**Product**
A round robot vacuum cleaner for homes, with a removable water tank and cloth for wet mopping. It is for owners of flats and small houses with hard floors, low rugs and pets. It carries our brand and is built for us under contract, 60,000 a year. We sell it in two top finishes, so changing the look must not change the body.

**Size and mass**
- Up to 360 mm across with the tank fitted, soft parts that bend aside not counted
- Up to 90 mm high, to pass under furniture
- Up to 3 kg with battery, without tank

**Cleaning**
- Powered floor pick-up at least 110 mm wide
- Sweeps right up to a skirting board while driving along it
- Fan rated at 1,200 Pa
- At least 0.4 l of dirt and 150 ml of water

**Driving**
- At least 0.25 m/s
- Crosses 15 mm door sills
- Notices a touch of 10 N or less, from ahead or from the side
- Doesn't drive off stairs, and stops when lifted

**Power**
- 14.8 V nominal, 24 W in use, 1.6 h per charge
- Charges on our existing dock: 19 V, 0.6 A; two upward contacts 66 mm apart, 44 mm in from the robot's front edge; 38 kHz infrared homing signal

**Care**
- Hair, grit and damp get everywhere
- The owner empties the dirt without turning the robot over
- The owner clears hair from the main pick-up and any swivelling wheel without tools
- Our service centres change battery and drives with a screwdriver

**Open**
Layout, materials, processes and suppliers.

**Design reasoning**

## What the floor asks of the machine

I take 2.4 kg, or 23.5 N, as the working mass. With the drive axle 4 mm behind the centre, the caster's contact 111.5 mm ahead of the centre and the centre of mass estimated 21.5 mm ahead of the axle, each drive wheel bears 23.5 × 94 / 115.5 / 2 = 9.6 N.

The hard case is the 15 mm sill. To roll a 68 mm wheel over its edge takes 9.6 N × √(34² − 19²) mm = 0.27 N·m. The second hard case is a sill under the belly: the floor pan is 10 mm up, so the sill lifts the body by 5 mm or more and the wheels must follow the ground.

## Sharing out a 326 mm disc

The bin fills the rear and the roller lies just ahead of it, so dirt travels only through one bulkhead. Fan, battery and caster follow toward the nose, with the wheels at the sides.

| Choice | Taken | Rejected, and why |
|---|---|---|
| Bin | Rear drawer | Bin amidships: 0.4 l at 40 mm depth needs 100 cm², so a hatch would cut through the top plate that carries the finish |
| Wheels | Sprung arms, 20 mm drop | Fixed wheels: they hang in the air on the sill |
| Wheel gearing | Three spur stages, 64:1 | Worm at 40% efficiency: 4 mN·m × 64 × 0.4 = 0.10 N·m, against 0.185 |
| Roller drive | Motor ahead, toothed belt | Motor in line: its 47 mm length takes about 24 mm off the brushed width, leaving 103 mm of the 110 wanted |

## Keeping the tyres on the ground

Each arm pivots 54 mm ahead of its axle and swings 22°. An extension spring of 0.8 mm wire has a rate of 0.318 N/mm. Stretched by 38.2 mm, it pulls 12.2 N on a 28 mm lever, which gives 6.3 N at the tyre. At full drop 4.5 N remains.

The spring must stay below the wheel's 9.6 N. A stronger one would lift the body off the arms' upper stops, and those stops set the roller's height. The stops are saddles of the top shell above the axles.

The motor gives 4 mN·m × 64 × 0.72 ≈ 0.185 N·m, or 5.4 N at each tyre. The sill needs 0.27 N·m. The driver's 0.92 A limit is three times the rated current, so about 0.55 N·m is there for a moment. At 5,200 rpm the robot runs at 0.29 m/s.

On the sill's edge a smooth tyre would need a grip of √(34² − 19²) / 19 = 1.5, beyond plain rubber. So the tread has 22 bars right across, 2.6 mm high, with gaps of 3.9 mm or 6.5°. The edge sinks 1.9 mm into a gap, and the next bar lands 34 × (sin 56° − sin 49.5°) = 2.3 mm behind it, on the sill's flat top, which carries it without relying on grip. Staggered blocks would cover each other's gaps and keep the edge out.

## Getting dirt off the floor and into the bin

The 38 mm roller carries 75 tufts over 127 mm. Its motor gives 15 mN·m × 50/16 × 0.85 = 0.04 N·m at 1,340 rpm, or 2.1 N at the bristle tips. The roller lifts out once a snap-in guard is off.

Two side brushes turn at 149 rpm through a 30:1 gearbox. The motor's 1.5 mN·m becomes 0.035 N·m, or 0.4 N at the 84 mm reach. The tips pass 176 mm from the centreline, 13 mm outside the body.

A bought 12 W blower draws through the bin's filter and a flat duct. Soft lip seals meet the bin, because it slides away from them. Foam closes the duct's fixed joints with the bulkhead and the fan. Spent air runs past the left wheel to slots in the rear wall.

## A nose that feels

The bumper slides back 3 mm on slotted tabs. Two levers push it out with 2 × 2.2 N × 22/32 = 3 N, rising to 3.8 N at full stroke. The front slots are V-shaped at 45°, so a side knock also becomes a backward stroke. The levers' flags break light beams under the main board.

Three infrared sensors look down for stairs. The arms open a lift switch in the last 3 mm of their drop, so the controller must ignore brief openings on sills.

## Water under the rear

The tank clips under the tail and follows the rear bevel. It holds about 0.17 l: some 0.03 l under the flat belly and 0.14 l behind it. Three felt wicks feed the cloth, so no pump is needed. The tank stands 13 mm proud behind the body, which is the price of that volume.

## Making 60,000 a year

One cavity at an assumed 45 s a shot runs 750 h a year, so injection moulding suits the body parts. Walls are mostly 1.6 to 2.5 mm. Faces draft 1° and ribs 0.6°. Steel that shuts on steel mostly leans 3° or more.

| Pieces | Material | Process |
|---|---|---|
| Chassis, shell, bumper, ducts, gearbox cases, dust box, tank | ABS | Injection moulding; tank halves welded |
| Bin lid, button, sensor window, lenses | PC | Injection moulding |
| Top plate | PC sheet | Back-printed, die cut; a new print changes the finish |
| Gears | Acetal and PA6, one against the other in every mesh | Injection moulding |
| Bumper levers, caster fork and roller | Acetal | Injection moulding |
| Tyres; side brush hubs | TPE; TPU | Moulded over hub; over tufts |
| Roller core | ABS | Extruded tube, sawn and drilled |
| Scraper | TPE | Extruded, cut |
| Bin's lip seals; filter seals and tank plug | EPDM; silicone | Pressed in moulds |
| Gaskets, wicks, cloth, filter mesh | Foam, felt, fabric | Die cut |
| Springs; caster stem; charging pads | Spring steel; C10C; brass | Coiled; cold headed; stamped |
| Circuit boards | FR4 | Assembled and soldered |

Motors, blower, battery, switches, bushes, belt, HEPA filter and screws are bought.

## Power and leads

With the fan at full speed I estimate a draw of 1.8 A, or 26.6 W, with the drives below their rated load. In normal use the controller runs the fan at 92% speed, where it takes 12 W × 0.92³ = 9.3 W. That brings the draw to 24 W, and the suction to 1,200 Pa × 0.92² ≈ 1,020 Pa.

Four 18650 cells in series give 14.8 V × 3.35 Ah = 49.6 Wh. Cells of 2.6 Ah would last 1.6 h only while new. A charger on the main board takes the dock's 19 V from two pads. The main board lies in the front half with most of its sockets along its edges. Leads to the wheel motors have slack for the arms' swing, and the bumper's leads have slack for its stroke. The battery's loop lets its plug be reached through the door.

## Putting it together, taking it apart

Wheel modules and side gearboxes are built first. Belt drive, brush tray, wheel modules, fan and ducts go into the chassis from above, then the board. The bumper comes from ahead, and the shell closes the top with six screws from below. Caster, battery, roller and guard go in from underneath.

The bin pulls out at a key. The caster pulls out by hand. Two screws free the battery door and one each side brush. A wheel module needs the shell and its bridge off and its spring unhooked.

## Check against the brief

| Target | Verdict |
|---|---|
| 360 mm across, 90 mm high | Met: 326 mm, 339 mm long with tank; 79 mm |
| 3 kg | Met on an estimate of 2.4 kg; to be weighed |
| Pick-up 110 mm | Met: 127 mm |
| Along skirting | Met for reach, 13 mm past the body; pick-up to be tested |
| 1,200 Pa | Met as the blower's rating; normal use takes about 1,020 Pa of it, and less arrives at the floor |
| 0.4 l dirt, 150 ml water | Dirt met: 0.44 l. Water is about 170 ml now; the slope that sills ask of the tank's front may take 20 ml at most, to be checked on the changed tank |
| 0.25 m/s | Met: 0.29 m/s at rated motor speed |
| 15 mm sill | Missed with the tank fitted: its upright front edge, close to the floor, is likely to catch. The tank's front must slope up to the belly, at some cost in water. Wicks, clips and weld seam lie in the slope's way, so their new places have to be worked out with it, and the tank is then to be tested. Without the tank, torque and tread suffice by the sums above. A ramp and two skids must lift nose and caster, and the bumper's strip clears the sill by only 1 mm; to be tested |
| Touch of 10 N | From ahead 3.8 N plus friction; from the side about 7 N at a friction of 0.3; both to be tested |
| Stairs, lifting | To be tested; no floor sensor looks behind, so it may reverse only over ground just covered |
| 14.8 V | Met |
| 24 W, 1.6 h | 24 W isn't shown yet: at rated load the motors and the slowed fan take 2 × 3 + 2 × 1 + 9 + 9.3 = 26.3 W before the electronics. The draw is to be measured on hard floor and rugs; if it is above 24 W, the fan must run slower still. At 24 W the pack lasts 49.6 Wh / 24 W = 2.1 h with new cells, and 1.65 h when they are aged to 80%. With the fan at full speed it is 26.6 W, and 1.5 h with aged cells. A full charge at 0.6 A takes at least 3.35 / 0.6 = 5.6 h |
| Dock | Met for contact positions and supply; homing to be tested |
| Emptying and hair | Met without the tank: bin, roller and caster need no tools. A fitted tank rises behind the bin's underside and blocks it, so the tank must come off first. Its clips must let go with only the tail lifted; their pull is to be tested |
| Hair, grit and damp | Open: gearboxes and belt are cased, and felt guards the side brushes' shafts, but the model has no seal on the wheel axles or the roller's driven shaft, and no coating on the circuit boards. Seals and coating must be added before release, then tested in dirt and damp |
| Service | Met: battery and drives come out with a screwdriver |
| Two finishes | Met: only the top plate changes |

With the bin out, only about 1 N holds each arm on its stop, so the tail may rise a little until it is back.

## Still open: tank front, seals and coating

The tank's sloping front, the seals on wheel axles and roller shaft, and the circuit boards' coating are not in the model that follows yet. They hold up the robot's release.

design.py (build123d, millimetres) builds the pieces and their assembly, and ends with product, the parts list, where each made piece names the folder of its shop programs. Its other words: bodies: what moves as one, the first standing still; joins: how the copies of a body hold; joints: a tree, each at 0 in the pose drawn; stops: copies that meet at the end of a range; couples: gears, screws, belts and cables; followers: pushed along until they touch; rolls: how it runs on the floor; springs: their two ends; cables: drawn only; order: each copy with the way it comes from, and how far; show: about six seconds of the product at work; along: threaded on before the wire is fixed; beside: lies by the product; bends: pressed aside as the other moves; limbs: a latch, tab or flap that bends as part of its piece; yearly: how many are made in a year; spec: the ratings, loads, sizes and flows of such a product; drives: what moves each axis. Part 1 of 4:

FILE: design.py
"""+y is the robot's front, +x its right side."""

import math

from build123d import *


# ---------------------------------------------------------------- sizes
SIDES = (1, -1)  # right, left: copy 1 is the right one
STOUT, WALL, THIN, RIB = 2.5, 2, 1.6, 1.2
DRAFT, RIB_DRAFT, SHUT_DRAFT = 1, 0.6, 3  # the last where steel shuts on steel
COVE, THIN_COVE, RIB_COVE = WALL / 2, THIN / 2, 0.6  # radii of inside corners
SEAM = 0.3  # between mouldings that pass each other
PRESS, PIN_PRESS, RUN, SEAT_LAND = 0.06, 0.02, 0.1, 2.8  # interference and play, on the diameter
JOURNAL_PLAY = 0.2  # of moulded shafts in their bushes and moulded gears on their pins

# Body: heights, and the rim's section as (radius, height); a third value marks the middle of an arc
BODY_R, HEIGHT = 163, 79
BELLY, RIM, TOP = 10, 34, 77
FLOOR, DECK = BELLY + STOUT, TOP - STOUT
PLATE_R, LIP_R = 145.5, 149.2
BEVEL_OUT = [(131, BELLY), (159, 26.5), (161.8, 29.8, "arc"), (BODY_R, RIM)]
BEVEL_IN = [(130.3, FLOOR), (157.7, 28.6), (159.7, 31, "arc"), (BODY_R - STOUT, RIM)]
FLANK_OUT = [(162, 54, "arc"), (160, 72.5)]
FLANK_IN, KEY_IN = [(159.5, 54, "arc"), (157.6, 71)], [(160, 54, "arc"), (158.1, 71.1)]
LIP_TOP = 77.2
BAND_R = LIP_R + SEAM
BAND_EDGE = [(BAND_R, 77.1), (BAND_R, 75.1)]
LIP_GROOVE = (0.7, 0.8)  # width and depth of the seam line that runs on round the lip between bumper and bin
NOSE_R, NOSE_Y, NOSE_TOP, NOSE_RAISED = 155, -3, 24, 31.5  # the chassis behind the bumper
RAMP, SKID_X, SKID_Z = [(143.5, BELLY), (155, 17.5)], 20.5, 5  # they lift the nose and the caster over a threshold of 15 mm
SHELL_SCREWS, TOWER_TOP = [(26, 143.5), (147, -16), (121, -62)], 60
SHELL_RIBS_X, SHELL_RIBS_Y, BAY_RIBS_Y = (40, 80), (-30, 10, 50, 90), (-80, -100, -120)
FLOOR_RIBS_X, FLOOR_RIBS_Y, BRACE, BRACE_TOP = (-64, -36, -8, 35), (12, 28), (69, 60), 50
WING_WALL_Y = -88  # a wall in each wing keeps the spent air behind it

# Screws
SCREW_D, SCREW_L, PILOT, CLEAR, BOSS = 2.9, 9.5, 2.3, 3.2, 6.4
SMALL_D, SMALL_L, SMALL_PILOT, SMALL_CLEAR, SMALL_BOSS = 2.2, 6.5, 1.7, 2.4, 5
LONG_L, FLANGE_D, PIN_D = 13, 10, 2
SUNK_HEAD, SUNK_DEPTH = 3.8, 1.1  # countersunk ST2.2, ISO 7050

# Button
BUTTON_Y, BUTTON_D, RING_D, BUTTON_TRAVEL, BUTTON_PLAY = 123, 25.6, 29, 0.3, 0.3
KEY_BOARD_TOP, KEY_BOARD_T, KEY_BOARD_SCREW = 68.5, 1.2, 17.5
KEY_BOARD = (-21, 21, -23, 9)
TACT_W, TACT_BODY, TACT_H = 6, 3.5, 4.3
RING_GATE = 13.8  # from the axis to the gate under the ring

# Bumper
BUMPER_END, STROKE, FLOAT, BUMPER_BOTTOM, BUMPER_CREASE = 3.5, 3, 2, 18, (161, 72.5)
TAB_POST, END_POST, TAB_Z, TAB_W, SLEEVE_D = (48, 133), (143.5, 14), 65.7, 15, 5.6
TAB_REST, TAB_SHOULDER, TAB_ROOF = TAB_Z - 0.2, TAB_Z - 0.6, TAB_Z + STOUT + 0.2  # the tabs slide between rest and roof, clear of the posts' shoulders
TAB_RIB_T, TAB_KEEPER_L, SKIRT_R, SKIRT_Z = 2.8, 6, (147.5, 148.8), 69.5
TAB_WEBS = [(17.8, 6.6), (85.2, 7)]  # degrees from the front, and degrees wide
STRIP_R, STRIP_SCREW_R, STRIP_ANGLES = 154.85, 158.8, (48, 77, 103, 132)
WINDOW_X, WINDOW_Z, WINDOW_LAP = 140, (31, 43), 2.5
EYE_ANGLES, EYE_R, EYE_Z = (-50, -25, 0, 25, 50), 155.3, 37.8  # obstacle and wall sensors
CARRIER_Z, CARRIER_FLOOR, CARRIER_R, EYE_SEPTUM = (32.7, 41.3), 34.5, 156, 3.4
DOCK_EYE, DOCK_EYE_SIZE = (15, 154.5), (5, 6, 3)
LEVER_Z, LEVER_T, LEVER_TIP_R, LEVER_TAIL, LEVER_EYE, LEVER_POST_D = 46, 3, 4, 30, 22, 7.6
LEVER_HALF, LEVER_PEG_Y, LEVER_PEG_D, LEVER_HOOK = 2.5, 100.5, 2.4, 1.5
LEVER_REST = 1.5  # degrees that a lever swings out, onto its rest, when the bumper is off
LEVER_SPRING = dict(wire=0.55, outer=5, active_coils=36, free_length=28, fitted_length=TAB_POST[1] - LEVER_PEG_Y + 2 * LEVER_HOOK)
LEVER_SPRING_Z = LEVER_Z + LEVER_T + 0.4

# Drive wheels
WHEEL_R, HUB_R, TREAD_R, TREAD_BLOCKS = 34, 29, 31.4, 22
ARM_X, PIVOT_Y, DROP = 119, 50, 22
WHEEL_STAGES = [(0.5, 10, 40), (0.7, 10, 40), (0.8, 12, 48)]  # module, pinion, wheel: 64 to 1
GEAR_X = [sum(m * (a + b) / 2 for m, a, b in WHEEL_STAGES[:k]) for k in range(4)]
ARM_L = GEAR_X[-1]
SHIFT, BACKLASH = 0.4, 0.12
CASE_R, CASE_RIM = (15, 22.6), 12.2
CASE_EARS = [(22, 20.6), (22, -20.6), (ARM_L + 24.6, 0)]
LOW_PLANE, HIGH_PLANE = (2.6, 7.1), (7.5, 11.8)
JOURNAL_R, STUB_R, PIN_FLOOR = 13.9, 4, 0.8
HORN_HALF, HORN_T, HORN_EYE, HORN_PEG, HORN_PEG_D = 4, 3, (0.8, 28), (-1.8, 25), 3.4
HUB_Z, HUB_WEB, HEX_AF, AXLE_GATE = (-17, -1), -14, 6.4, 2.7  # the last from the axis to the gate, in a corner of the hexagon's end
BIG_BUSH, SMALL_BUSH, ROLLER_BUSH = (8, 11, 6), (6, 9, 4), (3, 6, 5)  # bore, outside, length; each is shut in at both ends
WELL_X, WELL_Y, WELL_TOP, WELL_OPEN = (100.4, 138), (-40, 66.5), 53, 44
BRIDGE_SCREWS, POST_TIES = [(94, 32), (94, 69), (144, 38)], [(97.7, 32), (97.5, 67), (140.6, 38), (141.2, -16), (36, 98)]
SPRING_X, SPRING_Z, ANCHOR_Y = ARM_X + CASE_RIM + HORN_T / 2, WHEEL_R + HORN_EYE[1], -46
# wound just open, without initial tension; it carries most of the wheel's load, and the rest holds the arm on its upper stop, which sets the brush's height
WHEEL_SPRING = dict(wire=0.8, outer=7, active_coils=55, free_length=57, fitted_length=PIVOT_Y - HORN_EYE[0] - ANCHOR_Y)
SWITCH_SIZE, SWITCH_PEGS, SWITCH_PIVOT, SWITCH_TIP, SWITCH_SWING = (12.8, 6.5, 5.8), (-3.25, 3.25), (-5.6, 0.8), (5.2, 2), 22  # micro switch D2F-L3
# the horn's peg presses the lever home at the end of the drop, and opens the contact in its last 3 mm
SWITCH_AT = (ARM_X + 3.5 - SWITCH_TIP[0], PIVOT_Y - math.hypot(*HORN_PEG) * math.sin(math.atan2(*HORN_PEG) + math.radians(DROP)) - HORN_PEG_D / 2 - SWITCH_TIP[1])
ENCODER_Z, ENCODER_T, MAGNET_Z = -32.4, 1, -35.2

# Motors: can diameter and length, pilot diameter, screw size, half the screws' spacing, the shaft and its length ahead and behind
SHAFT_D, SHAFT_FLAT, PINION_L = 2, 0.3, 4.5
WHEEL_MOTOR = dict(d=24.4, length=30.8, pilot=6.4, screw=3, holes=8.5, shaft=SHAFT_D, ahead=7.1, behind=38)
SIDE_MOTOR = dict(d=32, length=19.5, pilot=6.2, screw=2, holes=8, shaft=SHAFT_D, ahead=7.3, behind=20.5)
BRUSH_MOTOR = dict(d=27.7, length=47, pilot=10, screw=2.5, holes=8, shaft=2.3, ahead=9, behind=48.5)

# Side brushes
SIDE_AT, SIDE_ANGLE, BRUSH_POSE = (92, 96), 156, {1: 44, -1: 177}
SIDE_STAGES = [(0.5, 10, 56), (0.5, 10, 54)]  # 30 to 1
IDLER_X = SIDE_STAGES[1][0] * sum(SIDE_STAGES[1][1:]) / 2
SIDE_MOTOR_X = IDLER_X + SIDE_STAGES[0][0] * sum(SIDE_STAGES[0][1:]) / 2
SIDE_R, SIDE_FLOOR, SIDE_RIM, SIDE_EAR, SIDE_NECK = 16.9, 15, 26, 20.5, 9.5
SIDE_LOW, SIDE_HIGH = (17.2, 20.2), (21.4, 23.9)  # the output gear has room to rock in its bush under the idler's wheel
SQUARE = 5.4
BRUSH_ARMS, BRUSH_Z, BRUSH_RAKE, BRUSH_HUB = 3, 7.2, 10, (2, 4, 5.4, 8.5)  # the arms slope down from this height on the axis
BRUSH_ARM_R, TUFT_ROOT, TUFT_LANDS, BRUSH_REACH = 22, 12, 40, 84
SIDE_GATE = 1.8  # from the axis to the gate, in a corner of the square's end

ROLLER_Y, ROLLER_R, CORE_R, CORE_X = -35, 19, 10.5, (-70, 71)
CORE_BORE, CORE_END, SPIGOT_L = 8, 63, 8
TUFT_ROWS, TUFTS, TUFT_FIRST, TUFT_PITCH, TUFT_TWIST, TUFT_D, TUFT_DEPTH = 3, 25, -64, 5, -1.1, 2.5, 4.5
TRAY_X, TRAY_HALF, TRAY_ROOF, TRAY_POCKET_X = (-78.5, 74.6), 22, 41, -90.6
TRAY_FEET, LOW_BOSS = [(-78, -4.5), (18, -4.5), (-88, -49.5)], 20
CAP_X, CAP_W = (-84, -73), 12
BELT_X, BELT_MOTOR, BELT_R, BELT_RIM, BELT_BOSS_D = 77, (43.65, 11), 14.8, 10, 14
BELT_PITCH, PULLEY_TEETH, BELT_PLANE, BELT_TAKE_UP = 1.5, (16, 50), (3.6, 8.6), 1
GROOVE = (1.08, 0.65)  # width and depth, for S1.5M teeth of 0.98 x 0.57
PULLEY_R = [n * BELT_PITCH / math.tau - 0.23 for n in PULLEY_TEETH]
BELT_EARS, BELT_EAR_D, BELT_EAR_TIE = [(-0.5, 17.8), (34.4, 26.5), (29.5, -10.3)], SMALL_BOSS + 0.6, 3
BELT_FOOT = (82, 27.5)
HOOK_X, HOOK_W, HOOK_Z, HOOK_BARB, GUARD_Z, MOUTH_HALF = 67, 8, 23.5, 1, 8, 17.5
HOOK_WALL = {s: TRAY_HALF - s * 0.17 for s in SIDES}  # the tray in front and the bulkhead behind lean the same way
SCRAPER_Y, SCRAPER_L, LEDGE_X, LEDGE_Z, GUARD_EDGE = -55.5, 120, (-52, -26, 0, 26, 52), 6, TRAY_HALF - 0.3

FAN_AT, FAN_R, FAN_Z, FAN_EAR_R, FAN_EARS, FAN_INLET = (-22, 21), 30, (22, 49.9), 35.5, (25, 140, 215), 26
GROMMET_HOLE, SHOULDER_D, SHOULDER_L = 6, 4, 5
DUCT_Z, DUCT_TOP, DUCT_MOUTH, DUCT_R = 54, 71, -53.4, 24
DUCT_SCREWS = [(64, -44), (-64, -44), (14, 21)]
PORT_X, DIRT_PORT, AIR_PORT, GASKET_T, FLAP_T = 55, (24, 40), (58.5, 67), 6, 0.075
LIP_SLEEVE, LIP_COLLAR, LIP_H, LIP_T = (1, 1.6), (1.6, 2.4), 5.2, 0.8  # the bin's two lip seals; sleeve and collar as width and height
BULKHEAD_Y, BULKHEAD_TOP = (-60, -57), DECK - 0.4
VENT_X, VENT_Z, VENT_SIZE = (59, 73, 87), (37, 41, 45), (12, 2)
EXHAUST_INLET, EXHAUST_MOUTH, EXHAUST_Z, EXHAUST_STEP = (FAN_AT[0] - 40, (8.7, 35.3)), -102, (28.1, 69), (-40, 33.8)
EXHAUST_OUTER = [(-74, EXHAUST_INLET[1][1]), (-96.8, 14), (-96.8, -43.2), (-110, -43.2), (-115.3, -50)]
EXHAUST_INNER = [(-101, -56.5), (-84, -56.5), (-81.3, -50), (-81.3, 0), (-72, EXHAUST_INLET[1][0])]
EXHAUST_SCREWS, EXHAUST_BEND = [(-68, 2), (-121.5, -80)], 3.5

# Dust bin
BIN_ANGLE, BAY_X, RAIL_X, BAY_END, BIN_PLAY = 52, 97.4, 94.6, -104, 0.4  # the bin goes in past its latch by the play
RAIL_Y, RAIL_Z, RAIL_RAMP = (-125, -66), (30.5, 33.5), (6, 2)
BIN_EDGE = [(r + BIN_PLAY, z - 0.15) for r, z in BAND_EDGE]
BOX_FRONT, BOX_R, BOX_RIM, LID_TOP = -63.6, 142, 52, 72
LID_RIM = BOX_RIM + THIN
HINGE, HINGE_X, HINGE_R, LID_OPEN, LID_REACH = (-61, 54.5), 78, 2.4, 100, 4.5
CATCH_ANGLE, CATCH_Z, CATCH_BEND, GRIP_AT, GRIP_SIZE = 25, 36, 4, (14, -127.5), (18, 12.4, 8)
FILTER, FILTER_Y, MESH_T, SPONGE_T = (120, 42, 9), -96, 0.5, 3
SEAL, BARB_X = (2, 2.4), {1: (30, 80), -1: (20, 70)}  # the groove's width and height; the barbs of the upper and the lower one
KEY_HALF, KEY_BOTTOM, KEY_TRAVEL = 24, 65, 3
KEY_FOOT, KEY_STOP, KEY_ROOF, KEY_STEM_Y, LATCH_Y, LATCH_Z, LATCH_BITE = 44, 48, 70.8, -152.8, -147.4, 72.6, 1.3
KEY_STEM, KEY_RAIL, KEY_PLAY, KEY_GUIDE_TOP = (5.5, 4.9), (8.4, 2.7), 0.24, 68.6  # half the stem's sizes; the rails' reach and thickness
KEEPER_Y, KEEPER_TOP, KEEPER_SCREW = -147.2, 71.5, (14, 58)
KEY_SPRING = dict(wire=0.55, outer=6, active_coils=12, free_length=33, fitted_length=KEY_ROOF - KEY_FOOT + KEY_TRAVEL)

CASTER_Y, TRAIL, CASTER_R, CASTER_W, SOCKET_R, SOCKET_ROOF = 117.5, 6, 11, 14, 18.5, 30
STEM_D, STEM_Z, STEM_SLIT, STEM_SLIT_W, STEM_BOSS_TOP, CASTER_EYE = 4, (23.4, 49.5), 37, 2.2, 48, 11
PACK, PACK_X, PACK_Y, PACK_ROOF = (70, 38, 38), 4.5, 75, 52  # four 18650 cells, two by two
PACK_WELL, PACK_PLUG, DOOR_SCREW = (82, 41), (-35.6, 68.5), 47.5  # the pack's plug is reached through its door
PACK_PINS = (PACK_PLUG[0] - 1.2, PACK_PLUG[1])  # the middle of its row of pins, Micro-Fit 3.0; the latch faces the pack
BOARD_Z, BOARD_T, BOARD_SCREWS = 57, 1.6, [(50, 60), (37, 102)]
BOARD_EDGE = [(58, 54), (58, 114), (34, 128), (24, 138)]
# the main board's sockets: the mouth, and the way that it faces
SOCKETS = {"button": (0, 88, -90), "fan": (-6, 54, -90), "brush": (32, 54, -90), "bumper": (0, 138, 90), "front cliff": (13.4, 138, 90), "caster": (-13.4, 138, 90)}
SIDE_SOCKETS = {"wheel": (58, 72, 0), "lift": (58, 83, 0), "cliff": (58, 91.5, 0), "side brush": (58, 100, 0), "pad": (29.7, 132.3, 45)}
BUMP_SENSOR = (TAB_POST[0] - LEVER_TAIL, TAB_POST[1] + 2.4)
EYE_BOARD, EYE_PARTS_X = (18, 6.6, 1), 4.5
CLIFFS, LENS_SEAT, LENS_TOP = [(0, 144, 0), (118.5, 83, -54), (-118.5, 83, 54)], 16.5, 21
CLIFF_NOSE, LENS_X, LENS_Z, LENS_D, LENS_FLAT = 13, 3.4, 13.8, 4.6, 1.8  # the lenses stand closer than emitter and receiver, so their beams cross on the floor
PAD_AT, PAD_SIZE, PAD_T, PAD_TAB = (33, 119), (16, 20), 0.5, (5, 7)
BLADE_X, BLADE_W, BLADE_TOP, TERMINAL_Z, TERMINAL_L = 5.3, 2.8, 10, 3.6, 14  # blade 2.8 x 0.5, DIN 46244

# Water tank, drawn as it clips under the robot
TANK_AT = (-43, -106)
TANK_R, TANK_FRONT, TANK_SLOPE = 176, -62, [(131, 9.5), (159, 26)]
TANK_TIP = [(122, TANK_FRONT), (144, -77), (154, -100)]
CLOTH_T, TAPE_T, TANK_FLOOR = 2, 0.5, 4
WELD_RIDGE, WELD_TONGUE = (0.7, 0.4), (1.2, 1.7)  # width and height
TANK_SEAM = TANK_FLOOR + WELD_RIDGE[1] - 0.04  # the top stands on the ridge, which is drawn as it is before it melts
TANK_WINDOW, TANK_WINDOW_SIZE, WINDOW_BEVEL = (42, -93.5), (59, 14), 1.2
WICK_X, WICK_Y, WICK_SIZE = (-70, 0, 70), -75.5, (10, 4)
BAFFLE_X, TANK_END_X = (-58, 0, 58), 107
CLIP_X, CLIP_Y, CLIP_W, CLIP_TOP, CLIP_CATCH = 104, -72.8, 7, 33, 26
CLIP_NOTCH = [(86, TANK_FRONT), (92, -68), (108, -68), (114, TANK_FRONT)]
CLIP_EAR = [(89.4, -69), (94, -62), (94, -53), (102.6, -53), (103.4, -62), (107, -69)]
CLIP_BLOCK = [(89.4, -56), (89.4, -82.4), (93, -86.8), (99, -86.8), (103.4, -82), (109.4, -77), (109.4, -56)]
PLUG_AT, PLUG_SIZE, FILL_D, TETHER_X, TANK_VENT = (-2, -167), (38, 13), 8, -14, (-33, -164)


# ---------------------------------------------------------------- sketches and features
def both(*places):
    return [(s * x, y) for s in SIDES for x, y in places]


def polar(r, angle, at=(0, 0)):
    return at[0] + r * math.cos(math.radians(angle)), at[1] + r * math.sin(math.radians(angle))


def lean(height, draft=DRAFT):
    return height * math.tan(math.radians(draft))


def rect(x0, x1, y0, y1, r=0):
    with BuildSketch() as sketch:
        with Locations(((x0 + x1) / 2, (y0 + y1) / 2)):
            Rectangle(abs(x1 - x0), abs(y1 - y0))
        if r:
            fillet(sketch.vertices(), r)
    return sketch.sketch


def rects(w, h, places, r=0):
    return [rect(x - w / 2, x + w / 2, y - h / 2, y + h / 2, r) for x, y in places]


def discs(d, places=((0, 0),)):
    with BuildSketch() as sketch:
        with Locations(*places):
            Circle(d / 2)
    return sketch.sketch


def slots(length, width, places=((0, 0),), angle=0):
    with BuildSketch() as sketch:
        with Locations(*places):
            SlotOverall(length, width, rotation=angle)
    return sketch.sketch


def outline(points, r=0, corners=None):
    """A closed outline through the points; one with a third value is the middle of an arc. r rounds the corners that are named, or all."""
    ring = [*points, points[0]]
    edges = [Edge.make_three_point_arc(a, b[:2], ring[k + 2]) if len(b) > 2 else Edge.make_line(a, b) for k, (a, b) in enumerate(zip(ring, ring[1:])) if len(a) == 2]
    with BuildSketch() as sketch:
        add(Face(Wire(edges)))
        if r:
            fillet(nearest(sketch.vertices(), corners) if corners else sketch.vertices(), r)
    return sketch.sketch


def nearest(shapes, places):
    return [shapes.sort_by_distance(place)[0] for place in places]


def blended(sketches, r):
    """Joins sketches, and rounds the inside corners where they cross."""
    own = [Vector(corner) for each in sketches for corner in each.vertices()]
    with BuildSketch() as sketch:
        add(sketches)
        fillet([corner for corner in sketch.vertices() if Vector(corner) not in own], r)
    return sketch.sketch


def symmetric(half):
    return [*half, *[(-x, y) for x, y in reversed(half)]]


def two_circles(ra, rb, b):
    """Two circles, one at the origin and one at b, and their common tangents."""
    way, side = math.degrees(math.atan2(b[1], b[0])), math.degrees(math.acos((ra - rb) / math.hypot(*b)))
    return outline([polar(ra, way + side), (*polar(ra, way + 180), "arc"), polar(ra, way - side),
                    polar(rb, way - side, b), (*polar(rb, way, b), "arc"), polar(rb, way + side, b)])


def grown(sketch, amount):
    with BuildSketch() as result:
        add(sketch)
        offset(amount=amount, kind=Kind.INTERSECTION)
    return result.sketch


def hexagon(across):
    return outline([polar(across / math.sqrt(3), 60 * k) for k in range(6)])


def d_shape(d):
    """A motor shaft with its flat."""
    return discs(d) - rect(-d, d, d / 2 - SHAFT_FLAT, d)


def teeth(module, count, pinion):
    """Involute teeth, 20 degrees. A pinion has a tooth on +x, a wheel a gap on -x."""
    shift, pressure = SHIFT if pinion else -SHIFT, math.radians(20)
    pitch = module * count / 2
    base, root, tip = pitch * math.cos(pressure), pitch + module * (shift - 1.25), pitch + module * (shift + (0.8 if pinion else 1))
    thick = module * (math.pi / 2 + 2 * shift * math.tan(pressure) - BACKLASH)

    def half(r):
        angle = math.acos(min(base / r, 1))
        return math.degrees(thick / (2 * pitch) + math.tan(pressure) - pressure - math.tan(angle) + angle)

    start, points = max(base, root), []
    flank = [(root,)] * (root < base) + [(start,), ((start + tip) / 2, "arc"), (tip,)]
    for k in range(count):
        middle = 360 * (k + (0 if pinion else 0.5)) / count
        points += [(*polar(r, middle - half(r)), *arc) for r, *arc in flank] + [(*polar(r, middle + half(r)), *arc) for r, *arc in reversed(flank)]
    return outline(points)


ALONG_X = Plane.YZ  # sketch (y, z), heights along x
ALONG_Y = Plane(origin=(0, 0, 0), x_dir=(0, 0, 1), z_dir=(0, 1, 0))  # sketch (z, x), heights along y


def level(shape, z):
    """The edges that lie flat at a height."""
    return shape.edges().filter_by(lambda edge: all(abs((edge @ t).Z - z) < 0.001 for t in (0, 0.5, 1)))


def footed(solid, plan, floor, r):
    """An upright solid with a radius round its foot, on a patch of the floor that it stands in."""
    floor -= math.copysign(0.02, floor)  # the radius runs out just under the floor's face
    whole = solid.fuse(Solid.extrude(Face(plan.outer_wire().offset_2d(r + 0.2, Kind.INTERSECTION)), (0, 0, floor))).solid()
    return whole.fillet(r, level(whole, floor).filter_by(lambda edge: plan.distance_to((edge @ 0.5) - (0, 0, floor)) < 0.1))


def pad(sketches, z0, z1, draft=0, mode=Mode.ADD, on=Plane.XY, r=0, foot=None):
    """Extrudes sketches from z0 to z1; with draft they narrow toward z1, and r rounds their edges there. foot: the height of the floor that they rise from, and their radius on it."""
    plans = [face for s in (sketches if isinstance(sketches, list) else [sketches]) for face in s.faces()]
    solids = [Solid.extrude(plan, (0, 0, z1 - z0)) for plan in plans]
    if draft:
        solids = [s.draft([f for f in s.faces() if abs(f.normal_at().Z) < 0.5], Plane.XY, math.copysign(draft, z1 - z0)) for s in solids]
    if r:
        solids = [s.fillet(r, level(s, z1 - z0)) for s in solids]
    if foot:
        solids = [footed(s, plan, foot[0] - z0, foot[1]) for s, plan in zip(solids, plans)]
    add([on.location * Pos(0, 0, z0) * s for s in solids], mode=mode)


def pocket(sketches, z0, z1, draft=0, on=Plane.XY, r=0):
    pad(sketches, z0, z1, draft, Mode.SUBTRACT, on, r)


def turned(section, places=((0, 0),), start=0, arc=360, mode=Mode.ADD, on=Plane.XY, r=0, corners=None):
    """Revolves a section of (radius, height) points about upright axes; r rounds the corners that are named."""
    solid = revolve(Plane.XZ.location * outline(section, r, corners), Axis.Z, arc, mode=Mode.PRIVATE).solid()
    add([on.location * Pos(x, y) * Rot(0, 0, start) * solid for x, y in places], mode=mode)


def posts(places, root, top, d=BOSS, draft=RIB_DRAFT, foot=None):
    """Round bosses that are d across at their top."""
    pad(discs(d + 2 * lean(abs(top - root), draft), places), root, top, draft, foot=foot)


def bores(d, places, mouth, end, lead=0.3, draft=0):
    """Holes with a lead-in chamfer at the mouth; with draft they are d across at half their depth."""
    way, more = math.copysign(lead, end - mouth), lean(abs(end - mouth) / 2, draft)
    turned([(0, mouth), (d / 2 + more + lead, mouth), (d / 2 + more, mouth + way), (d / 2 - more, end), (0, end)], places, mode=Mode.SUBTRACT)


def pilots(d, places, mouth, end):
    """Cored holes for tapping screws."""
    bores(d, places, mouth, end, draft=RIB_DRAFT)


def seat(d, place, mouth, end):
    """A seat for a pressed bush: a cone leads in to a straight land."""
    land = end - math.copysign(SEAT_LAND, end - mouth)
    turned([(0, mouth), (d / 2 + 0.2, mouth), (d / 2 - PRESS / 2, land), (d / 2 - PRESS / 2, end), (0, end)], [place], mode=Mode.SUBTRACT)


def spigot(d, root, end, lead=0.3, places=((0, 0),)):
    """A round shaft with a lead-in chamfer at its end."""
    way = math.copysign(lead, end - root)
    turned([(0, root), (d / 2, root), (d / 2, end - way), (d / 2 - lead, end), (0, end)], places)


def port(z, grow=0):
    """An air or dirt port, to be extruded along y."""
    return rect(z[0] - grow, z[1] + grow, -PORT_X - grow, PORT_X + grow, 2 + grow)


def bumper_r(z):
    """The outside of the bumper's wall at a height."""
    return BODY_R + (BUMPER_CREASE[0] - BODY_R) * (z - BUMPER_BOTTOM) / (BUMPER_CREASE[1] - BUMPER_BOTTOM)


def side_place(s):
    return Pos(s * SIDE_AT[0], SIDE_AT[1]) * Rot(0, 0, SIDE_ANGLE if s > 0 else 180 - SIDE_ANGLE)


def eye_place(angle):
    """A sensor board behind the bumper's window; its parts look outward."""
    return Rot(0, 0, -angle) * Pos(0, EYE_R - EYE_BOARD[2], EYE_Z) * Rot(-90, 0, 0)


SIDE_EARS = [(IDLER_X, SIDE_EAR), (IDLER_X, -SIDE_EAR)]
SIDE_SCREWS = [tuple((side_place(s) * Pos(*ear)).position)[:2] for s in SIDES for ear in SIDE_EARS]
FAN_SCREWS = [polar(FAN_EAR_R, a, FAN_AT) for a in FAN_EARS]
STRIP_SCREWS = [polar(STRIP_SCREW_R, a) for a in STRIP_ANGLES]
LEVER_ARM = math.sqrt((bumper_r(LEVER_Z + LEVER_T) - STOUT - LEVER_TIP_R) ** 2 - TAB_POST[1] ** 2) - TAB_POST[0]
TUFT_PLACES = [(x, 360 * row / TUFT_ROWS + TUFT_TWIST * abs(x)) for row in range(TUFT_ROWS) for x in (TUFT_FIRST + TUFT_PITCH * (k + row / TUFT_ROWS) for k in range(TUFTS))]
HOOK_WINDOWS = rects(3.6, HOOK_W + 1, [(HOOK_Z + 1.8, s * HOOK_X) for s in SIDES])
HINGE_WINDOWS = rects(12, 20, [(HINGE[1], s * HINGE_X) for s in SIDES], 1)
SEAL_SEATS = [port(z, LIP_SLEEVE[0]) for z in (DIRT_PORT, AIR_PORT)]


# ---------------------------------------------------------------- body
def make_chassis():
    """The tub that carries every unit."""
    root, well, pack, tabs = BELLY + 0.5, WELL_X[1] + 2.6, PACK_WELL, both(TAB_POST, END_POST)
    cored = [(both(*BRIDGE_SCREWS), WELL_TOP), (both(*BOARD_SCREWS), BOARD_Z), (DUCT_SCREWS[2:], DUCT_Z), (EXHAUST_SCREWS, EXHAUST_Z[1] - THIN)]
    low, foot, nose_foot = [*FAN_SCREWS, BELT_FOOT], (FLOOR, COVE), (NOSE_R - 2.3, FLOOR)
    with BuildPart() as part:
        # wheel wells, the bin's bay and the bulkhead between bin and brush
        for s in SIDES:
            pad(outline([(s * x, y) for x, y in [(BAY_X + 0.1, WELL_Y[0] - 2.6), (well, WELL_Y[0] - 2.6), (well, 58), (136, WELL_Y[1] + 2.6), (BAY_X + 0.1, WELL_Y[1] + 2.6)]], 2), root, WELL_TOP, RIB_DRAFT, foot=foot)
            bay = [rect(s * BAY_X, s * WELL_X[0], BAY_END, BULKHEAD_Y[1] - 0.2), rect(s * (BAY_X - 3), s * (BAY_X + 1), BULKHEAD_Y[0] + 0.02, BULKHEAD_Y[1] - 0.2)]
            pad(blended(bay, STOUT / 2), root, LID_TOP, RIB_DRAFT)
        pad([rect(s * (BAY_X + 0.2), s * (WELL_X[0] - 0.4), -135, WELL_Y[0] - 1) for s in SIDES], root, RIM - 0.5, RIB_DRAFT, foot=foot)
        pad(rect(-WELL_X[0] + 0.3, WELL_X[0] - 0.3, *BULKHEAD_Y), BELLY, BULKHEAD_TOP, RIB_DRAFT)
        # posts and bosses
        for places, top in cored:
            posts(places, root, top, BOSS + 0.6, foot=foot)
        pad(rects(4, 4.4, both(*POST_TIES)), root, WELL_TOP, RIB_DRAFT)
        pad(rects(44, WALL, both((BAY_X + 23, WING_WALL_Y), (BAY_X + 23, -104))), root, RIM - 1, RIB_DRAFT)
        pad(rects(3.2, 10, both((SPRING_X, ANCHOR_Y - 0.6))), root, SPRING_Z + 4, RIB_DRAFT)  # slotted ribs take the wheel springs' hooks
        pocket(rects(6, 1.6, both((SPRING_X, ANCHOR_Y))), SPRING_Z + 4, SPRING_Z - 0.5, DRAFT)
        posts(both(*SHELL_SCREWS), root, TOWER_TOP + 1.5, 9.6, foot=foot)
        posts(low, root, LOW_BOSS, foot=foot)
        posts(TRAY_FEET, root, LOW_BOSS)  # the tray's cups stand on the floor round these
        posts(SIDE_SCREWS, root, SIDE_RIM - WALL, BOSS - 0.6, foot=foot)
        posts(both(TAB_POST), root, LEVER_Z, 10.4, foot=foot)
        pad(discs(LEVER_POST_D, both(TAB_POST)), LEVER_Z, TAB_SHOULDER, RIB_DRAFT)
        posts(both(END_POST), root, TAB_SHOULDER, 9.6, foot=foot)
        # the bumper's end tabs slide on these ribs
        pad([rect(s * END_POST[0], s * (NOSE_R - WALL), END_POST[1] - TAB_RIB_T / 2, END_POST[1] + TAB_RIB_T / 2) for s in SIDES], root, TAB_REST, RIB_DRAFT)
        posts(tabs, TAB_SHOULDER, TAB_Z + STOUT + SEAM, SLEEVE_D, 0)
        pad(rects(8.8, 17, both((CLIP_X - 0.7, CLIP_Y)), 1), root, CLIP_CATCH, DRAFT)  # sockets for the tank's clips
        turned([(BEVEL_IN[0][0] - 2, 0), (190, 0), (190, 80), (162, 80), (162, RIM), (158.5, 27.4), (BEVEL_IN[0][0] - 2, 9.7)], start=180, arc=180, mode=Mode.SUBTRACT)
        turned([(NOSE_R - 2.2, BELLY), (190, BELLY), (190, FLOOR + 1.2), (NOSE_R - 1, FLOOR + 1.2)], [(0, NOSE_Y)], arc=180, mode=Mode.SUBTRACT)
        # the tub: bevelled behind, set back inside the bumper in front
        turned([(0, BELLY), *BEVEL_OUT, *reversed(BEVEL_IN), (0, FLOOR)], start=180, arc=180, r=WALL, corners=BEVEL_IN[:1])
        turned([(0, BELLY), (NOSE_R - 2, BELLY), (NOSE_R - 0.3, FLOOR + 0.5), (NOSE_R, NOSE_TOP), (NOSE_R - WALL, NOSE_TOP), nose_foot, (0, FLOOR)], [(0, NOSE_Y)], arc=180, r=STOUT / 2, corners=[nose_foot])
        for start, arc in ((0, 16), (30, 20), (60, 60), (130, 20), (164, 16)):  # between the wells' corners and the side gearboxes' ears
            turned([(NOSE_R - WALL, NOSE_TOP), (NOSE_R, NOSE_TOP), (NOSE_R - 0.15, NOSE_RAISED), (NOSE_R - WALL + 0.15, NOSE_RAISED)], [(0, NOSE_Y)], start, arc)
        pad([outline([(z, s * x) for x, z in [(WELL_X[1] + 1, 11), (153, 11), (154, 13), (154, 24.8), (158.5, 27.4), (161.6, 32), (161.6, RIM), (WELL_X[1] + 1, RIM)]]) for s in SIDES], NOSE_Y, 0, on=ALONG_Y)
        # the ramp under the nose, the skids beside the caster, and the floor sensors' seats
        with BuildPart():
            pad(outline([*RAMP, *[(y - 0.7, z + STOUT) for y, z in reversed(RAMP)]]), -60, 60, on=ALONG_X)
            pad(discs(2 * NOSE_R - WALL, [(0, NOSE_Y)]), BELLY, NOSE_TOP, mode=Mode.INTERSECT)
        pad([Pos(x, y) * Rot(0, 0, a) * rect(-11.2, 11.2, -5.5, 5.5, 2) for x, y, a in CLIFFS], root, LENS_SEAT, DRAFT)
        pocket(outline([*RAMP, (RAMP[1][0], BELLY)]), -60, 60, on=ALONG_X)
        with BuildPart():
            pad(outline([RAMP[0], (RAMP[0][0] - 10, SKID_Z), (CASTER_Y - TRAIL, SKID_Z), (CASTER_Y - TRAIL - 10, BELLY)]), -30, 30, on=ALONG_X)
            pad(rects(2.4, 60, both((SKID_X, CASTER_Y))), BELLY, SKID_Z, DRAFT, Mode.INTERSECT)
        # battery well, caster socket, and stiffeners across the floor
        pad(rects(pack[0] + 2 * STOUT, pack[1] + 2 * STOUT, [(0, PACK_Y)], 4.5), root, PACK_ROOF + WALL, DRAFT, r=STOUT, foot=foot)
        pad(rect(-DOOR_SCREW - 7, DOOR_SCREW + 7, PACK_Y - 8, PACK_Y + 8, 4), root, FLOOR + WALL)
        posts(both((DOOR_SCREW, PACK_Y)), FLOOR + WALL, FLOOR + SCREW_L + 1)
        pad(rects(4, 3, both((DOOR_SCREW - 4, PACK_Y))), FLOOR + WALL, FLOOR + SCREW_L + 1, DRAFT)
        pad(rect(-8.6, 8.6, PACK_Y + pack[1] / 2 + 0.3, CASTER_Y - SOCKET_R + 1), root, SOCKET_ROOF + WALL, DRAFT)
        pad(discs(2 * (SOCKET_R + WALL), [(0, CASTER_Y)]), root, SOCKET_ROOF + WALL, DRAFT, foot=foot)
        posts([(0, CASTER_Y)], SOCKET_ROOF + WALL, STEM_SLIT, STEM_D + 2 * WALL)
        posts([(0, CASTER_Y)], STEM_SLIT, STEM_BOSS_TOP, STEM_D + 2.4)
        pad([*rects(22, 1.6, both((BAY_X - 10, BRACE[1]), (BAY_X - 10, 37.5))), *rects(1.6, 8, both((BRACE[0], 78.5)))], root, FLOOR + 6, DRAFT, foot=(FLOOR, RIB_COVE))
        braces = [*rects(41, STOUT, both((BRACE[0] - 11.5, BRACE[1]))), *rects(22, STOUT, both((BRACE[0] - 2, 37.5))), *rects(STOUT, 39, both((BRACE[0], BRACE[1] - 3)))]
        pad(blended(braces, STOUT / 2), root, BRACE_TOP, RIB_DRAFT, foot=foot)
        pad([rect(-BAY_X - 1, 35, y - 0.8, y + 0.8) for y in FLOOR_RIBS_Y] + [rect(x - 0.8, x + 0.8, -9, 53.5 if x > -40 else 37.5) for x in FLOOR_RIBS_X], root, FLOOR + 3, DRAFT, foot=(FLOOR, RIB_COVE))
        pad([rect(s * (TAB_POST[0] - LEVER_EYE - 1.9), s * (TAB_POST[0] - LEVER_EYE + 1.9), PACK_Y + pack[1] / 2 + 0.3, LEVER_PEG_Y + 1.9) for s in SIDES], root, LEVER_Z + 0.5, RIB_DRAFT)
        spigot(LEVER_PEG_D, LEVER_Z + 0.5, BOARD_Z - 0.4, places=both((TAB_POST[0] - LEVER_EYE, LEVER_PEG_Y)))
        rest = TAB_POST[1] - LEVER_HALF - lean(LEVER_TAIL, LEVER_REST) + lean(LEVER_Z - root, RIB_DRAFT)  # the levers' tails lie on these ribs until the bumper is on
        pad(rects(3.2, 7, both((TAB_POST[0] - LEVER_TAIL + 1, rest - 3.5))), root, LEVER_Z + LEVER_T, RIB_DRAFT)
        pad(rects(EYE_BOARD[0] + 3, EYE_BOARD[1] + 3, [(0, CASTER_Y - CASTER_EYE)], 1), SOCKET_ROOF + WALL, SOCKET_ROOF + WALL + EYE_BOARD[2])  # the caster sensor's seat
        # openings
        pocket(rect(-RAIL_X, RAIL_X, -170, BULKHEAD_Y[0]), 0, FLOOR + 0.1)
        with BuildPart(mode=Mode.SUBTRACT):  # the room under the rails, whose front end leans
            pad(rect(-BAY_X - 0.65, BAY_X + 0.65, -170, 0), 0, RAIL_Z[0], RIB_DRAFT)
            pocket(outline([(RAIL_Y[1] + lean(RAIL_Z[0], SHUT_DRAFT), 0), (1, 0), (1, RAIL_Z[0]), (RAIL_Y[1], RAIL_Z[0])]), -BODY_R, BODY_R, on=ALONG_X)
        pocket(rect(-BAY_X - 0.4, BAY_X + 0.4, -170, BAY_END - 0.1), RAIL_Z[0], RIM + 1)
        rail = outline([(RAIL_Y[1], RAIL_Z[0]), (RAIL_Y[1], RAIL_Z[1]), (RAIL_Y[0] + RAIL_RAMP[0], RAIL_Z[1]), (RAIL_Y[0], RAIL_Z[1] - RAIL_RAMP[1]), (RAIL_Y[0], RAIL_Z[0])])
        for s in SIDES:  # the bin's rails, which begin with a ramp
            pad(rail, s * RAIL_X, s * (BAY_X + 0.8), on=ALONG_X)
        pad([rect(s * 88.8, s * 91, BOX_FRONT + BIN_PLAY - lean(BOX_RIM - 40) - lean(40 - BELLY, RIB_DRAFT), BULKHEAD_Y[0] + 1) for s in SIDES], BELLY, 40, RIB_DRAFT)  # the bin's stops
        for s in SIDES:
            pocket(outline([(s * x, y) for x, y in [(WELL_X[0] - 0.4, WELL_Y[0] - 0.4), (WELL_X[1] + 0.4, WELL_Y[0] - 0.4), (WELL_X[1] + 0.4, 57.5), (134.7, WELL_Y[1] + 0.4), (WELL_X[0] - 0.4, WELL_Y[1] + 0.4)]], 1.6), WELL_TOP, FLOOR, RIB_DRAFT, r=COVE)
        pocket([rect(s * (WELL_X[0] + 0.2), s * (WELL_X[1] - 0.2), WELL_Y[0] + 0.2, WELL_OPEN, 1) for s in SIDES], 0, FLOOR + 1)
        for r, x0, x1 in ((JOURNAL_R + 0.2, BAY_X - 1, WELL_X[0] + 1), (STUB_R + 0.2, WELL_X[1] - 1, well + 1)):  # the arms' saddles
            saddle = outline([(PIVOT_Y - r - 0.3, WELL_TOP + 1), (PIVOT_Y - r, WHEEL_R), (PIVOT_Y, WHEEL_R - r, "arc"), (PIVOT_Y + r, WHEEL_R), (PIVOT_Y + r + 0.3, WELL_TOP + 1)])
            for s in SIDES:
                pocket(saddle, s * x0, s * x1, on=ALONG_X)
        pocket([rect(TRAY_X[0], CORE_X[1] + 1.5, ROLLER_Y - TRAY_HALF, ROLLER_Y + TRAY_HALF), rect(TRAY_POCKET_X, TRAY_X[0], ROLLER_Y - 6.4, ROLLER_Y + 6.4),
                rect(BELT_X - SEAM, BELT_X + 14, ROLLER_Y - BELT_R - 0.5, 2, 1), discs(BIG_BUSH[1] + 4.4, both(SIDE_AT))], 0, FLOOR)
        pocket(discs(BELT_BOSS_D + 0.2, [(ROLLER_Y, ROLLER_R)]), CORE_X[1], BELT_X, on=ALONG_X)
        pocket([*SEAL_SEATS, *HOOK_WINDOWS, *HINGE_WINDOWS], BULKHEAD_Y[0] - 1, BULKHEAD_Y[1] + 1, on=ALONG_Y)
        pocket(rects(*pack, [(0, PACK_Y)], 2), BELLY, PACK_ROOF, DRAFT, r=COVE)
        pocket(rect(-DOOR_SCREW - 5, DOOR_SCREW + 5, PACK_Y - 6, PACK_Y + 6, 3), BELLY, FLOOR)
        pad(rects(2.2, 6.4, [(PACK_X - PACK[0] / 2 - 1.7, PACK_Y + s * (pack[1] / 2 - 1.8)) for s in SIDES]), PACK_ROOF, FLOOR + 1, RIB_DRAFT)  # keep the pack off its leads
        pocket(rects(8.6, 14, [PACK_PLUG], 0.5), PACK_ROOF - COVE, PACK_ROOF + WALL)
        pocket(discs(2 * SOCKET_R, [(0, CASTER_Y)]), BELLY, SOCKET_ROOF, DRAFT, r=COVE)
        pocket(rects(6, 5.2, both((EYE_PARTS_X - 0.5, CASTER_Y - CASTER_EYE)), 0.5), SOCKET_ROOF, SOCKET_ROOF + WALL)
        pocket(rects(EYE_BOARD[0] + 0.2, EYE_BOARD[1] + 0.2, [(0, CASTER_Y - CASTER_EYE)], 0.5), SOCKET_ROOF + WALL, SOCKET_ROOF + WALL + EYE_BOARD[2])
        r, lip = (STEM_D + RUN) / 2, STEM_D / 2 - 0.3  # the slit boss's lip snaps into the stem's groove, and lets go at a firm pull
        turned([(0, SOCKET_ROOF), (r + 0.3, SOCKET_ROOF), (r, SOCKET_ROOF + 0.3), *[(x, STEM_BOSS_TOP - z) for x, z in [(r, 1.6), (lip, 0.8), (lip, 0.4), (lip + 0.4, 0), (0, 0)]]], [(0, CASTER_Y)], mode=Mode.SUBTRACT)
        pocket(rects(STEM_SLIT_W, 10, [(0, CASTER_Y)]), STEM_BOSS_TOP, STEM_SLIT, SHUT_DRAFT)
        pocket([Pos(x, y) * Rot(0, 0, a) * rect(-9.2, 9.2, -3.5, 3.5, 1) for x, y, a in CLIFFS], BELLY, LENS_SEAT, DRAFT)
        pocket(rects(PAD_TAB[0] + 2 * RUN, 1.2, [(x, y + s * (PAD_SIZE[1] - PAD_T) / 2) for x, y in both(PAD_AT) for s in SIDES]), BELLY, FLOOR)
        pocket(rects(BLADE_X + BLADE_W / 2, 1.2, [(x + BLADE_X / 2 + BLADE_W / 4 + RUN, y + (PAD_SIZE[1] - PAD_T) / 2) for x, y in both(PAD_AT)]), BELLY, FLOOR)
        pocket(rects(4.8, CLIP_W + 0.5, both((CLIP_X - 1.2, CLIP_Y))), BELLY, FLOOR - 1, 15)  # only this mouth is narrow, so the clips can tilt as the tank is pulled off
        pocket(rects(4.5, 13, both((CLIP_X - 1.2, CLIP_Y))), CLIP_CATCH, FLOOR - 1, RIB_DRAFT)
        # screw holes, and the coring of the tall posts from below
        for places, top in [*cored, (tabs, TAB_Z + STOUT + SEAM)]:
            pilots(PILOT, places, top, top - SCREW_L - 1)
            pocket(discs(4.4, places), BELLY, top - SCREW_L - 2.6, RIB_DRAFT)
        pocket(discs(7.4, both(TAB_POST)), BELLY, LEVER_Z - WALL, RIB_DRAFT)
        pocket(discs(7, both(END_POST)), BELLY, TAB_Z - SCREW_L + 0.2, RIB_DRAFT)
        pilots(PILOT, low + TRAY_FEET, LOW_BOSS, BELLY + 1.4)
        pilots(PILOT, SIDE_SCREWS, SIDE_RIM - WALL, FLOOR)
        pilots(PILOT, both((DOOR_SCREW, PACK_Y)), FLOOR, FLOOR + SCREW_L + 1)
        pocket(discs(7.2, both(*SHELL_SCREWS)), BELLY, TOWER_TOP - WALL, RIB_DRAFT)
        pocket(discs(CLEAR, both(*SHELL_SCREWS)), TOWER_TOP - WALL, TOWER_TOP)
        bores(BOSS + 0.3, both(*SHELL_SCREWS), TOWER_TOP + 1.5, TOWER_TOP)
    return part.part


WING = [(LIP_R, DECK), *reversed(FLANK_IN), BEVEL_IN[-1], (BODY_R, RIM), *FLANK_OUT,
        (LIP_R + LIP_GROOVE[0], LIP_TOP - 0.3), (LIP_R + LIP_GROOVE[0], LIP_TOP - LIP_GROOVE[1]), (LIP_R, LIP_TOP - LIP_GROOVE[1])]
WING_ARC = 90 - BIN_ANGLE - 0.2

def make_top_shell():
    root, foot, rib_foot = DECK + 0.3, (DECK, COVE), (DECK, RIB_COVE)
    with BuildPart() as part:
        turned([(0, DECK), (LIP_R, DECK), (LIP_R, LIP_TOP), (PLATE_R + 1, HEIGHT - 0.7), (PLATE_R + SEAM, HEIGHT - 0.7), (PLATE_R + SEAM, TOP), (0, TOP)])
        for start in (180, -WING_ARC):  # the rim between bumper and bin
            turned(WING, start=start, arc=WING_ARC, r=WALL, corners=FLANK_IN[1:])
        turned([(146, root), (146, DECK), (147.2, DECK), *[(r, SKIRT_Z) for r in SKIRT_R], (149, DECK), (149, root)], arc=180, r=RIB_COVE, corners=[(147.2, DECK)])  # skirt behind the bumper
        # ahead of each end screw and behind it the skirt comes down and keeps the bumper's tab from lifting
        keepers = rects(2 * LIP_R, TAB_KEEPER_L, [(0, END_POST[1] + s * (FLANGE_D + TAB_KEEPER_L) / 2) for s in SIDES])
        pad([(discs(2 * SKIRT_R[1]) - discs(2 * SKIRT_R[0])) & keeper for keeper in keepers], SKIRT_Z, TAB_ROOF, DRAFT)
        # ribs, the bin's guides and catch, and bosses
        pad([rect(s * x - THIN / 2, s * x + THIN / 2, -50, math.sqrt(140**2 - x**2)) for s in SIDES for x in SHELL_RIBS_X]
            + [rect(-math.sqrt(140**2 - y**2), math.sqrt(140**2 - y**2), y - THIN / 2, y + THIN / 2) for y in SHELL_RIBS_Y], root, DECK - 3, foot=rib_foot)
        pad([rect(s * x - 0.7, s * x + 0.7, -math.sqrt(144**2 - x**2), -67) for s in SIDES for x in SHELL_RIBS_X], root, LID_TOP + SEAM, foot=rib_foot)
        pad([rect(-SHELL_RIBS_X[1], SHELL_RIBS_X[1], y - RIB / 2, y + RIB / 2) & discs(2 * 144) for y in BAY_RIBS_Y], root, LID_TOP + 2 * SEAM, foot=rib_foot)
        turned([(132, LID_TOP), (145, LID_TOP), (145, DECK - 0.2)], start=225, arc=90, mode=Mode.SUBTRACT)  # the guides begin with a ramp
        behind = WELL_Y[0] - 0.4
        for s in SIDES:  # walls round the wheels
            inner, outer, end = s * (BAY_X + 0.4), s * (BAY_X + 0.4 + WALL), s * (SPRING_X - 4.3)
            wall = outline([(inner, 25), (inner, behind - WALL), (end, behind - WALL), (end, behind), (outer, behind), (outer, 25)], STOUT / 2, [(inner, behind - WALL), (outer, behind)])
            pad(wall, root, WELL_TOP + 0.5, RIB_DRAFT, foot=foot)
        with BuildPart():
            pad([rect(x0, x1, WING_WALL_Y - WALL / 2, WING_WALL_Y + WALL / 2) for x0, x1 in ((WELL_X[0] + SEAM, BODY_R), (-BODY_R, EXHAUST_OUTER[-1][0] - SEAM))], root, RIM, RIB_DRAFT, foot=foot)
            pad(rect(EXHAUST_OUTER[-1][0] - 1, -WELL_X[0] - SEAM, WING_WALL_Y - WALL / 2, WING_WALL_Y + WALL / 2), root, EXHAUST_Z[1] + THIN + SEAM, RIB_DRAFT)
            turned([(0, RIM), (BODY_R - 1, RIM), (161, 54, "arc"), (159, 71.8), (LIP_R + 2, DECK), (0, DECK)], mode=Mode.INTERSECT)
        for s in SIDES:
            with BuildPart():  # the wheel's upper stop: a saddle over its axle, so that a foot on the lid stands on the wheels and not on their arms
                axle = PIVOT_Y - ARM_L
                pad(rect(s * (ARM_X + 0.1), s * (ARM_X + 2.3), axle - 8, axle + 8) + rect(s * (ARM_X + 1), s * (SPRING_X - 4.3), axle - 1.1, axle + 1.1), root, WHEEL_R + CASE_R[1] - 3, RIB_DRAFT, foot=foot)
                pocket(two_circles(*CASE_R, (ARM_L, 0)), CASE_RIM, -1, DRAFT, on=Plane(ARM[s]))
        pad(rects(5, WALL, both((SWITCH_AT[0], SWITCH_AT[1] - 2.4))), DECK, WELL_TOP + WALL + SWITCH_SIZE[2] + 0.2, DRAFT)  # keep the lift switches on their pegs
        pad(outline([(LATCH_Y, DECK), (LATCH_Y, LATCH_Z), (LATCH_Y - 0.8, LATCH_Z), (LATCH_Y - 1.5, LATCH_Z + 0.25), (LATCH_Y - 1.5, DECK)]), -7, 7, on=ALONG_X)
        posts(both(*SHELL_SCREWS[:2]), root, TOWER_TOP)  # these two pairs are one with the skirt and the wings
        posts(both(SHELL_SCREWS[2]), root, TOWER_TOP, foot=foot)
        pilots(PILOT, both(*SHELL_SCREWS), TOWER_TOP, DECK - 0.5)
        posts(both((KEY_BOARD_SCREW, BUTTON_Y)), DECK, KEY_BOARD_TOP, SMALL_BOSS)
        pilots(SMALL_PILOT, both((KEY_BOARD_SCREW, BUTTON_Y)), KEY_BOARD_TOP, DECK)
        pocket(discs(BUTTON_D + 0.5, [(0, BUTTON_Y)]), DECK, TOP)
        pocket(rect(0, RING_GATE + 0.6, BUTTON_Y - 1.5, BUTTON_Y + 1.5), TOP, TOP - 0.6, DRAFT)  # room for the ring's gate
    return part.part


def make_top_plate():
    with BuildPart() as part:
        with BuildSketch():
            Circle(PLATE_R)
            with Locations((0, BUTTON_Y)):
                Circle(RING_D / 2 + 0.1, mode=Mode.SUBTRACT)
        extrude(amount=HEIGHT - TOP)
    return part.part


def make_button_ring():
    top = HEIGHT - TOP
    with BuildPart() as part:
        turned([(BUTTON_D / 2 + 0.25, 0), (RING_D / 2, 0), (RING_D / 2, top - 0.3), (RING_D / 2 - 0.4, top), (BUTTON_D / 2 + 0.6, top), (BUTTON_D / 2 + 0.25, top - 0.3)])
    return part.part


def make_button():
    """Tinted, so that the lights show through. It rests on the switch, with play under the shell."""
    r, top = BUTTON_D / 2, HEIGHT - DECK
    with BuildPart() as part:
        turned([(0, top), (r - 0.5, top), (r - 0.1, top - 0.4), (r, -BUTTON_PLAY), (r + 1.6, -BUTTON_PLAY), (r + 1.6, -BUTTON_PLAY - RIB), (r - 1.3, -BUTTON_PLAY - RIB), (r - 1.4, top - 1.5), (0, top - 1.5)],
               r=THIN_COVE, corners=[(r - 1.4, top - 1.5)])
        posts([(0, 0)], top - 1.5, KEY_BOARD_TOP + TACT_H - DECK, 2.2, 2)  # presses the switch
    return part.part


# ---------------------------------------------------------------- bumper
def swept(r, y=0):
    """The room that a ring of the body needs in the bumper, which slides back and floats to either side."""
    return slots(2 * (r + FLOAT), 2 * r, [(0, y + STROKE)])


def tab_outlines():
    return (slots(30, TAB_W, both((TAB_POST[0], TAB_POST[1] + 7.5)), 90) + rects(24, 17, both((END_POST[0] + 5, END_POST[1] + STROKE / 2)), 4)) & swept(BAND_R - 0.15 + WALL)


def window_opening(play, flare, inward=1):
    """The window's room; its edges open outward by the flare, or close if that is negative."""
    (z0, z1), r, y = WINDOW_Z, bumper_r(EYE_Z) - STOUT, math.sqrt((bumper_r(EYE_Z) - STOUT) ** 2 - WINDOW_X**2)
    with BuildPart() as part:
        turned([(r + k, z + s * (lean(k, flare) - play)) for k, z, s in ((-inward, z0, -1), (4, z0, -1), (4, z1, 1), (-inward, z1, 1))], arc=180)
        pad(outline(symmetric([(WINDOW_X - play + lean(k, flare), y + k) for k in (-5, 12)] + [(WINDOW_X - play + lean(12, flare), 170)])), z0 - 1, z1 + 1, mode=Mode.INTERSECT)
    return part.part


def make_bumper():
    """A knock ends with its strip on the chassis, and a hard one with its band on the shell's lip too; the tabs only guide it."""
    with BuildPart() as part:
        with BuildPart():  # slotted tabs on webs
            pad(tab_outlines(), TAB_Z, TAB_Z + STOUT)
            r = (SLEEVE_D + SEAM) / 2  # the front slots are V-shaped: they centre the bumper, and turn a knock from the side into a stroke back
            vee = symmetric([(r * (math.sqrt(2) - 1), -r), (FLOAT + r, FLOAT + r * (1 - math.sqrt(2))), (FLOAT + r, STROKE + r + 0.6)])
            pocket([*[Pos(x, y + SEAM / 2) * outline(vee, 1.2) for x, y in both(TAB_POST)],
                    *rects(SLEEVE_D + 2 * FLOAT, SLEEVE_D + STROKE + 2 * FLOAT, both((END_POST[0], END_POST[1] + STROKE / 2)), SLEEVE_D / 2)], TAB_Z, TAB_Z + STOUT)
            for s in SIDES:
                for angle, wide in TAB_WEBS:
                    turned([(BAND_R - 0.15, TAB_Z), (BAND_R - 0.15 + WALL, TAB_Z), (BAND_R + WALL, 74.2), (BAND_R, 75)], [(s * FLOAT, STROKE)], 90 - s * angle - wide / 2, wide)
        with BuildPart():
            crease = (BUMPER_CREASE[0] - 2.45, 71.1)
            turned([(BODY_R, BUMPER_BOTTOM), BUMPER_CREASE, *BAND_EDGE, crease, (BODY_R - STOUT, BUMPER_BOTTOM)], arc=180, r=STOUT / 2, corners=[crease])
            pocket(swept(BAND_R), 70, HEIGHT)
            pocket(rect(-170, 170, -1, BUMPER_END), 0, HEIGHT)
        add(window_opening(0, 3), mode=Mode.SUBTRACT)
        for angle in STRIP_ANGLES:  # bosses for the strip
            pad(Rot(0, 0, angle) * slots(SMALL_BOSS + 1.2, SMALL_BOSS + 0.2, [(STRIP_SCREW_R + 0.5, 0)]), BUMPER_BOTTOM + 7, BUMPER_BOTTOM, DRAFT)
        pilots(SMALL_PILOT, STRIP_SCREWS, BUMPER_BOTTOM, BUMPER_BOTTOM + 7)
    return part.part


def make_bumper_strip():
    """Closes the gap under the bumper"""
    with BuildPart() as part:
        turned([(STRIP_R - 1, BUMPER_BOTTOM), (STRIP_R - 1, BUMPER_BOTTOM - WALL), (BODY_R - 1, BUMPER_BOTTOM - WALL), (BODY_R, BUMPER_BOTTOM - 1), (BODY_R, BUMPER_BOTTOM)], start=1.5, arc=177)
        pocket(swept(STRIP_R, NOSE_Y), 0, BUMPER_BOTTOM)
        # its screws lie flush, so they pass over a threshold
        bores(SMALL_CLEAR, STRIP_SCREWS, BUMPER_BOTTOM - WALL, BUMPER_BOTTOM, lead=SUNK_DEPTH - (SMALL_CLEAR - SMALL_D) / 2)
    return part.part


def make_sensor_window():
    """Infrared-clear pane in the bumper, with ledges that keep the sensors in their carrier"""
    z0, z1 = WINDOW_Z[0] - WINDOW_LAP, WINDOW_Z[1] + WINDOW_LAP

    def band(out, inside, taper=0):
        return [(bumper_r(z0) - out, z0), (bumper_r(z1) - out, z1), (bumper_r(z1) - inside, z1 - taper), (bumper_r(z0) - inside, z0 + taper)]

    with BuildPart() as part:
        for (x, y), half, r in [*[(polar(EYE_R, 90 - angle), 3, EYE_R - 1.5) for angle in EYE_ANGLES], *[(place, 2, DOCK_EYE[1] - 1.5) for place in both(DOCK_EYE)]]:
            with BuildPart():
                pad(rect(CARRIER_Z[1] + 0.1, CARRIER_Z[1] + 0.1 + WALL, x - half, x + half), y + 12, y - 10, RIB_DRAFT, on=ALONG_Y)
                turned([(r, z0), (159, z0), (159, z1), (r, z1)], arc=180, mode=Mode.INTERSECT)
        with BuildPart():
            turned(band(0, STOUT), arc=180)
            add(window_opening(0.1, -3), mode=Mode.INTERSECT)
        with BuildPart():
            turned(band(STOUT, STOUT + THIN, 0.15), start=27.5, arc=125)
            add(window_opening(1.6, -8, 2), mode=Mode.SUBTRACT)
            pocket(rects(30, 9, [(EYE_Z, s * (TAB_POST[0] + LEVER_ARM + 2)) for s in SIDES]), 60, 170, on=ALONG_Y)  # lets the levers' tips pass
    return part.part
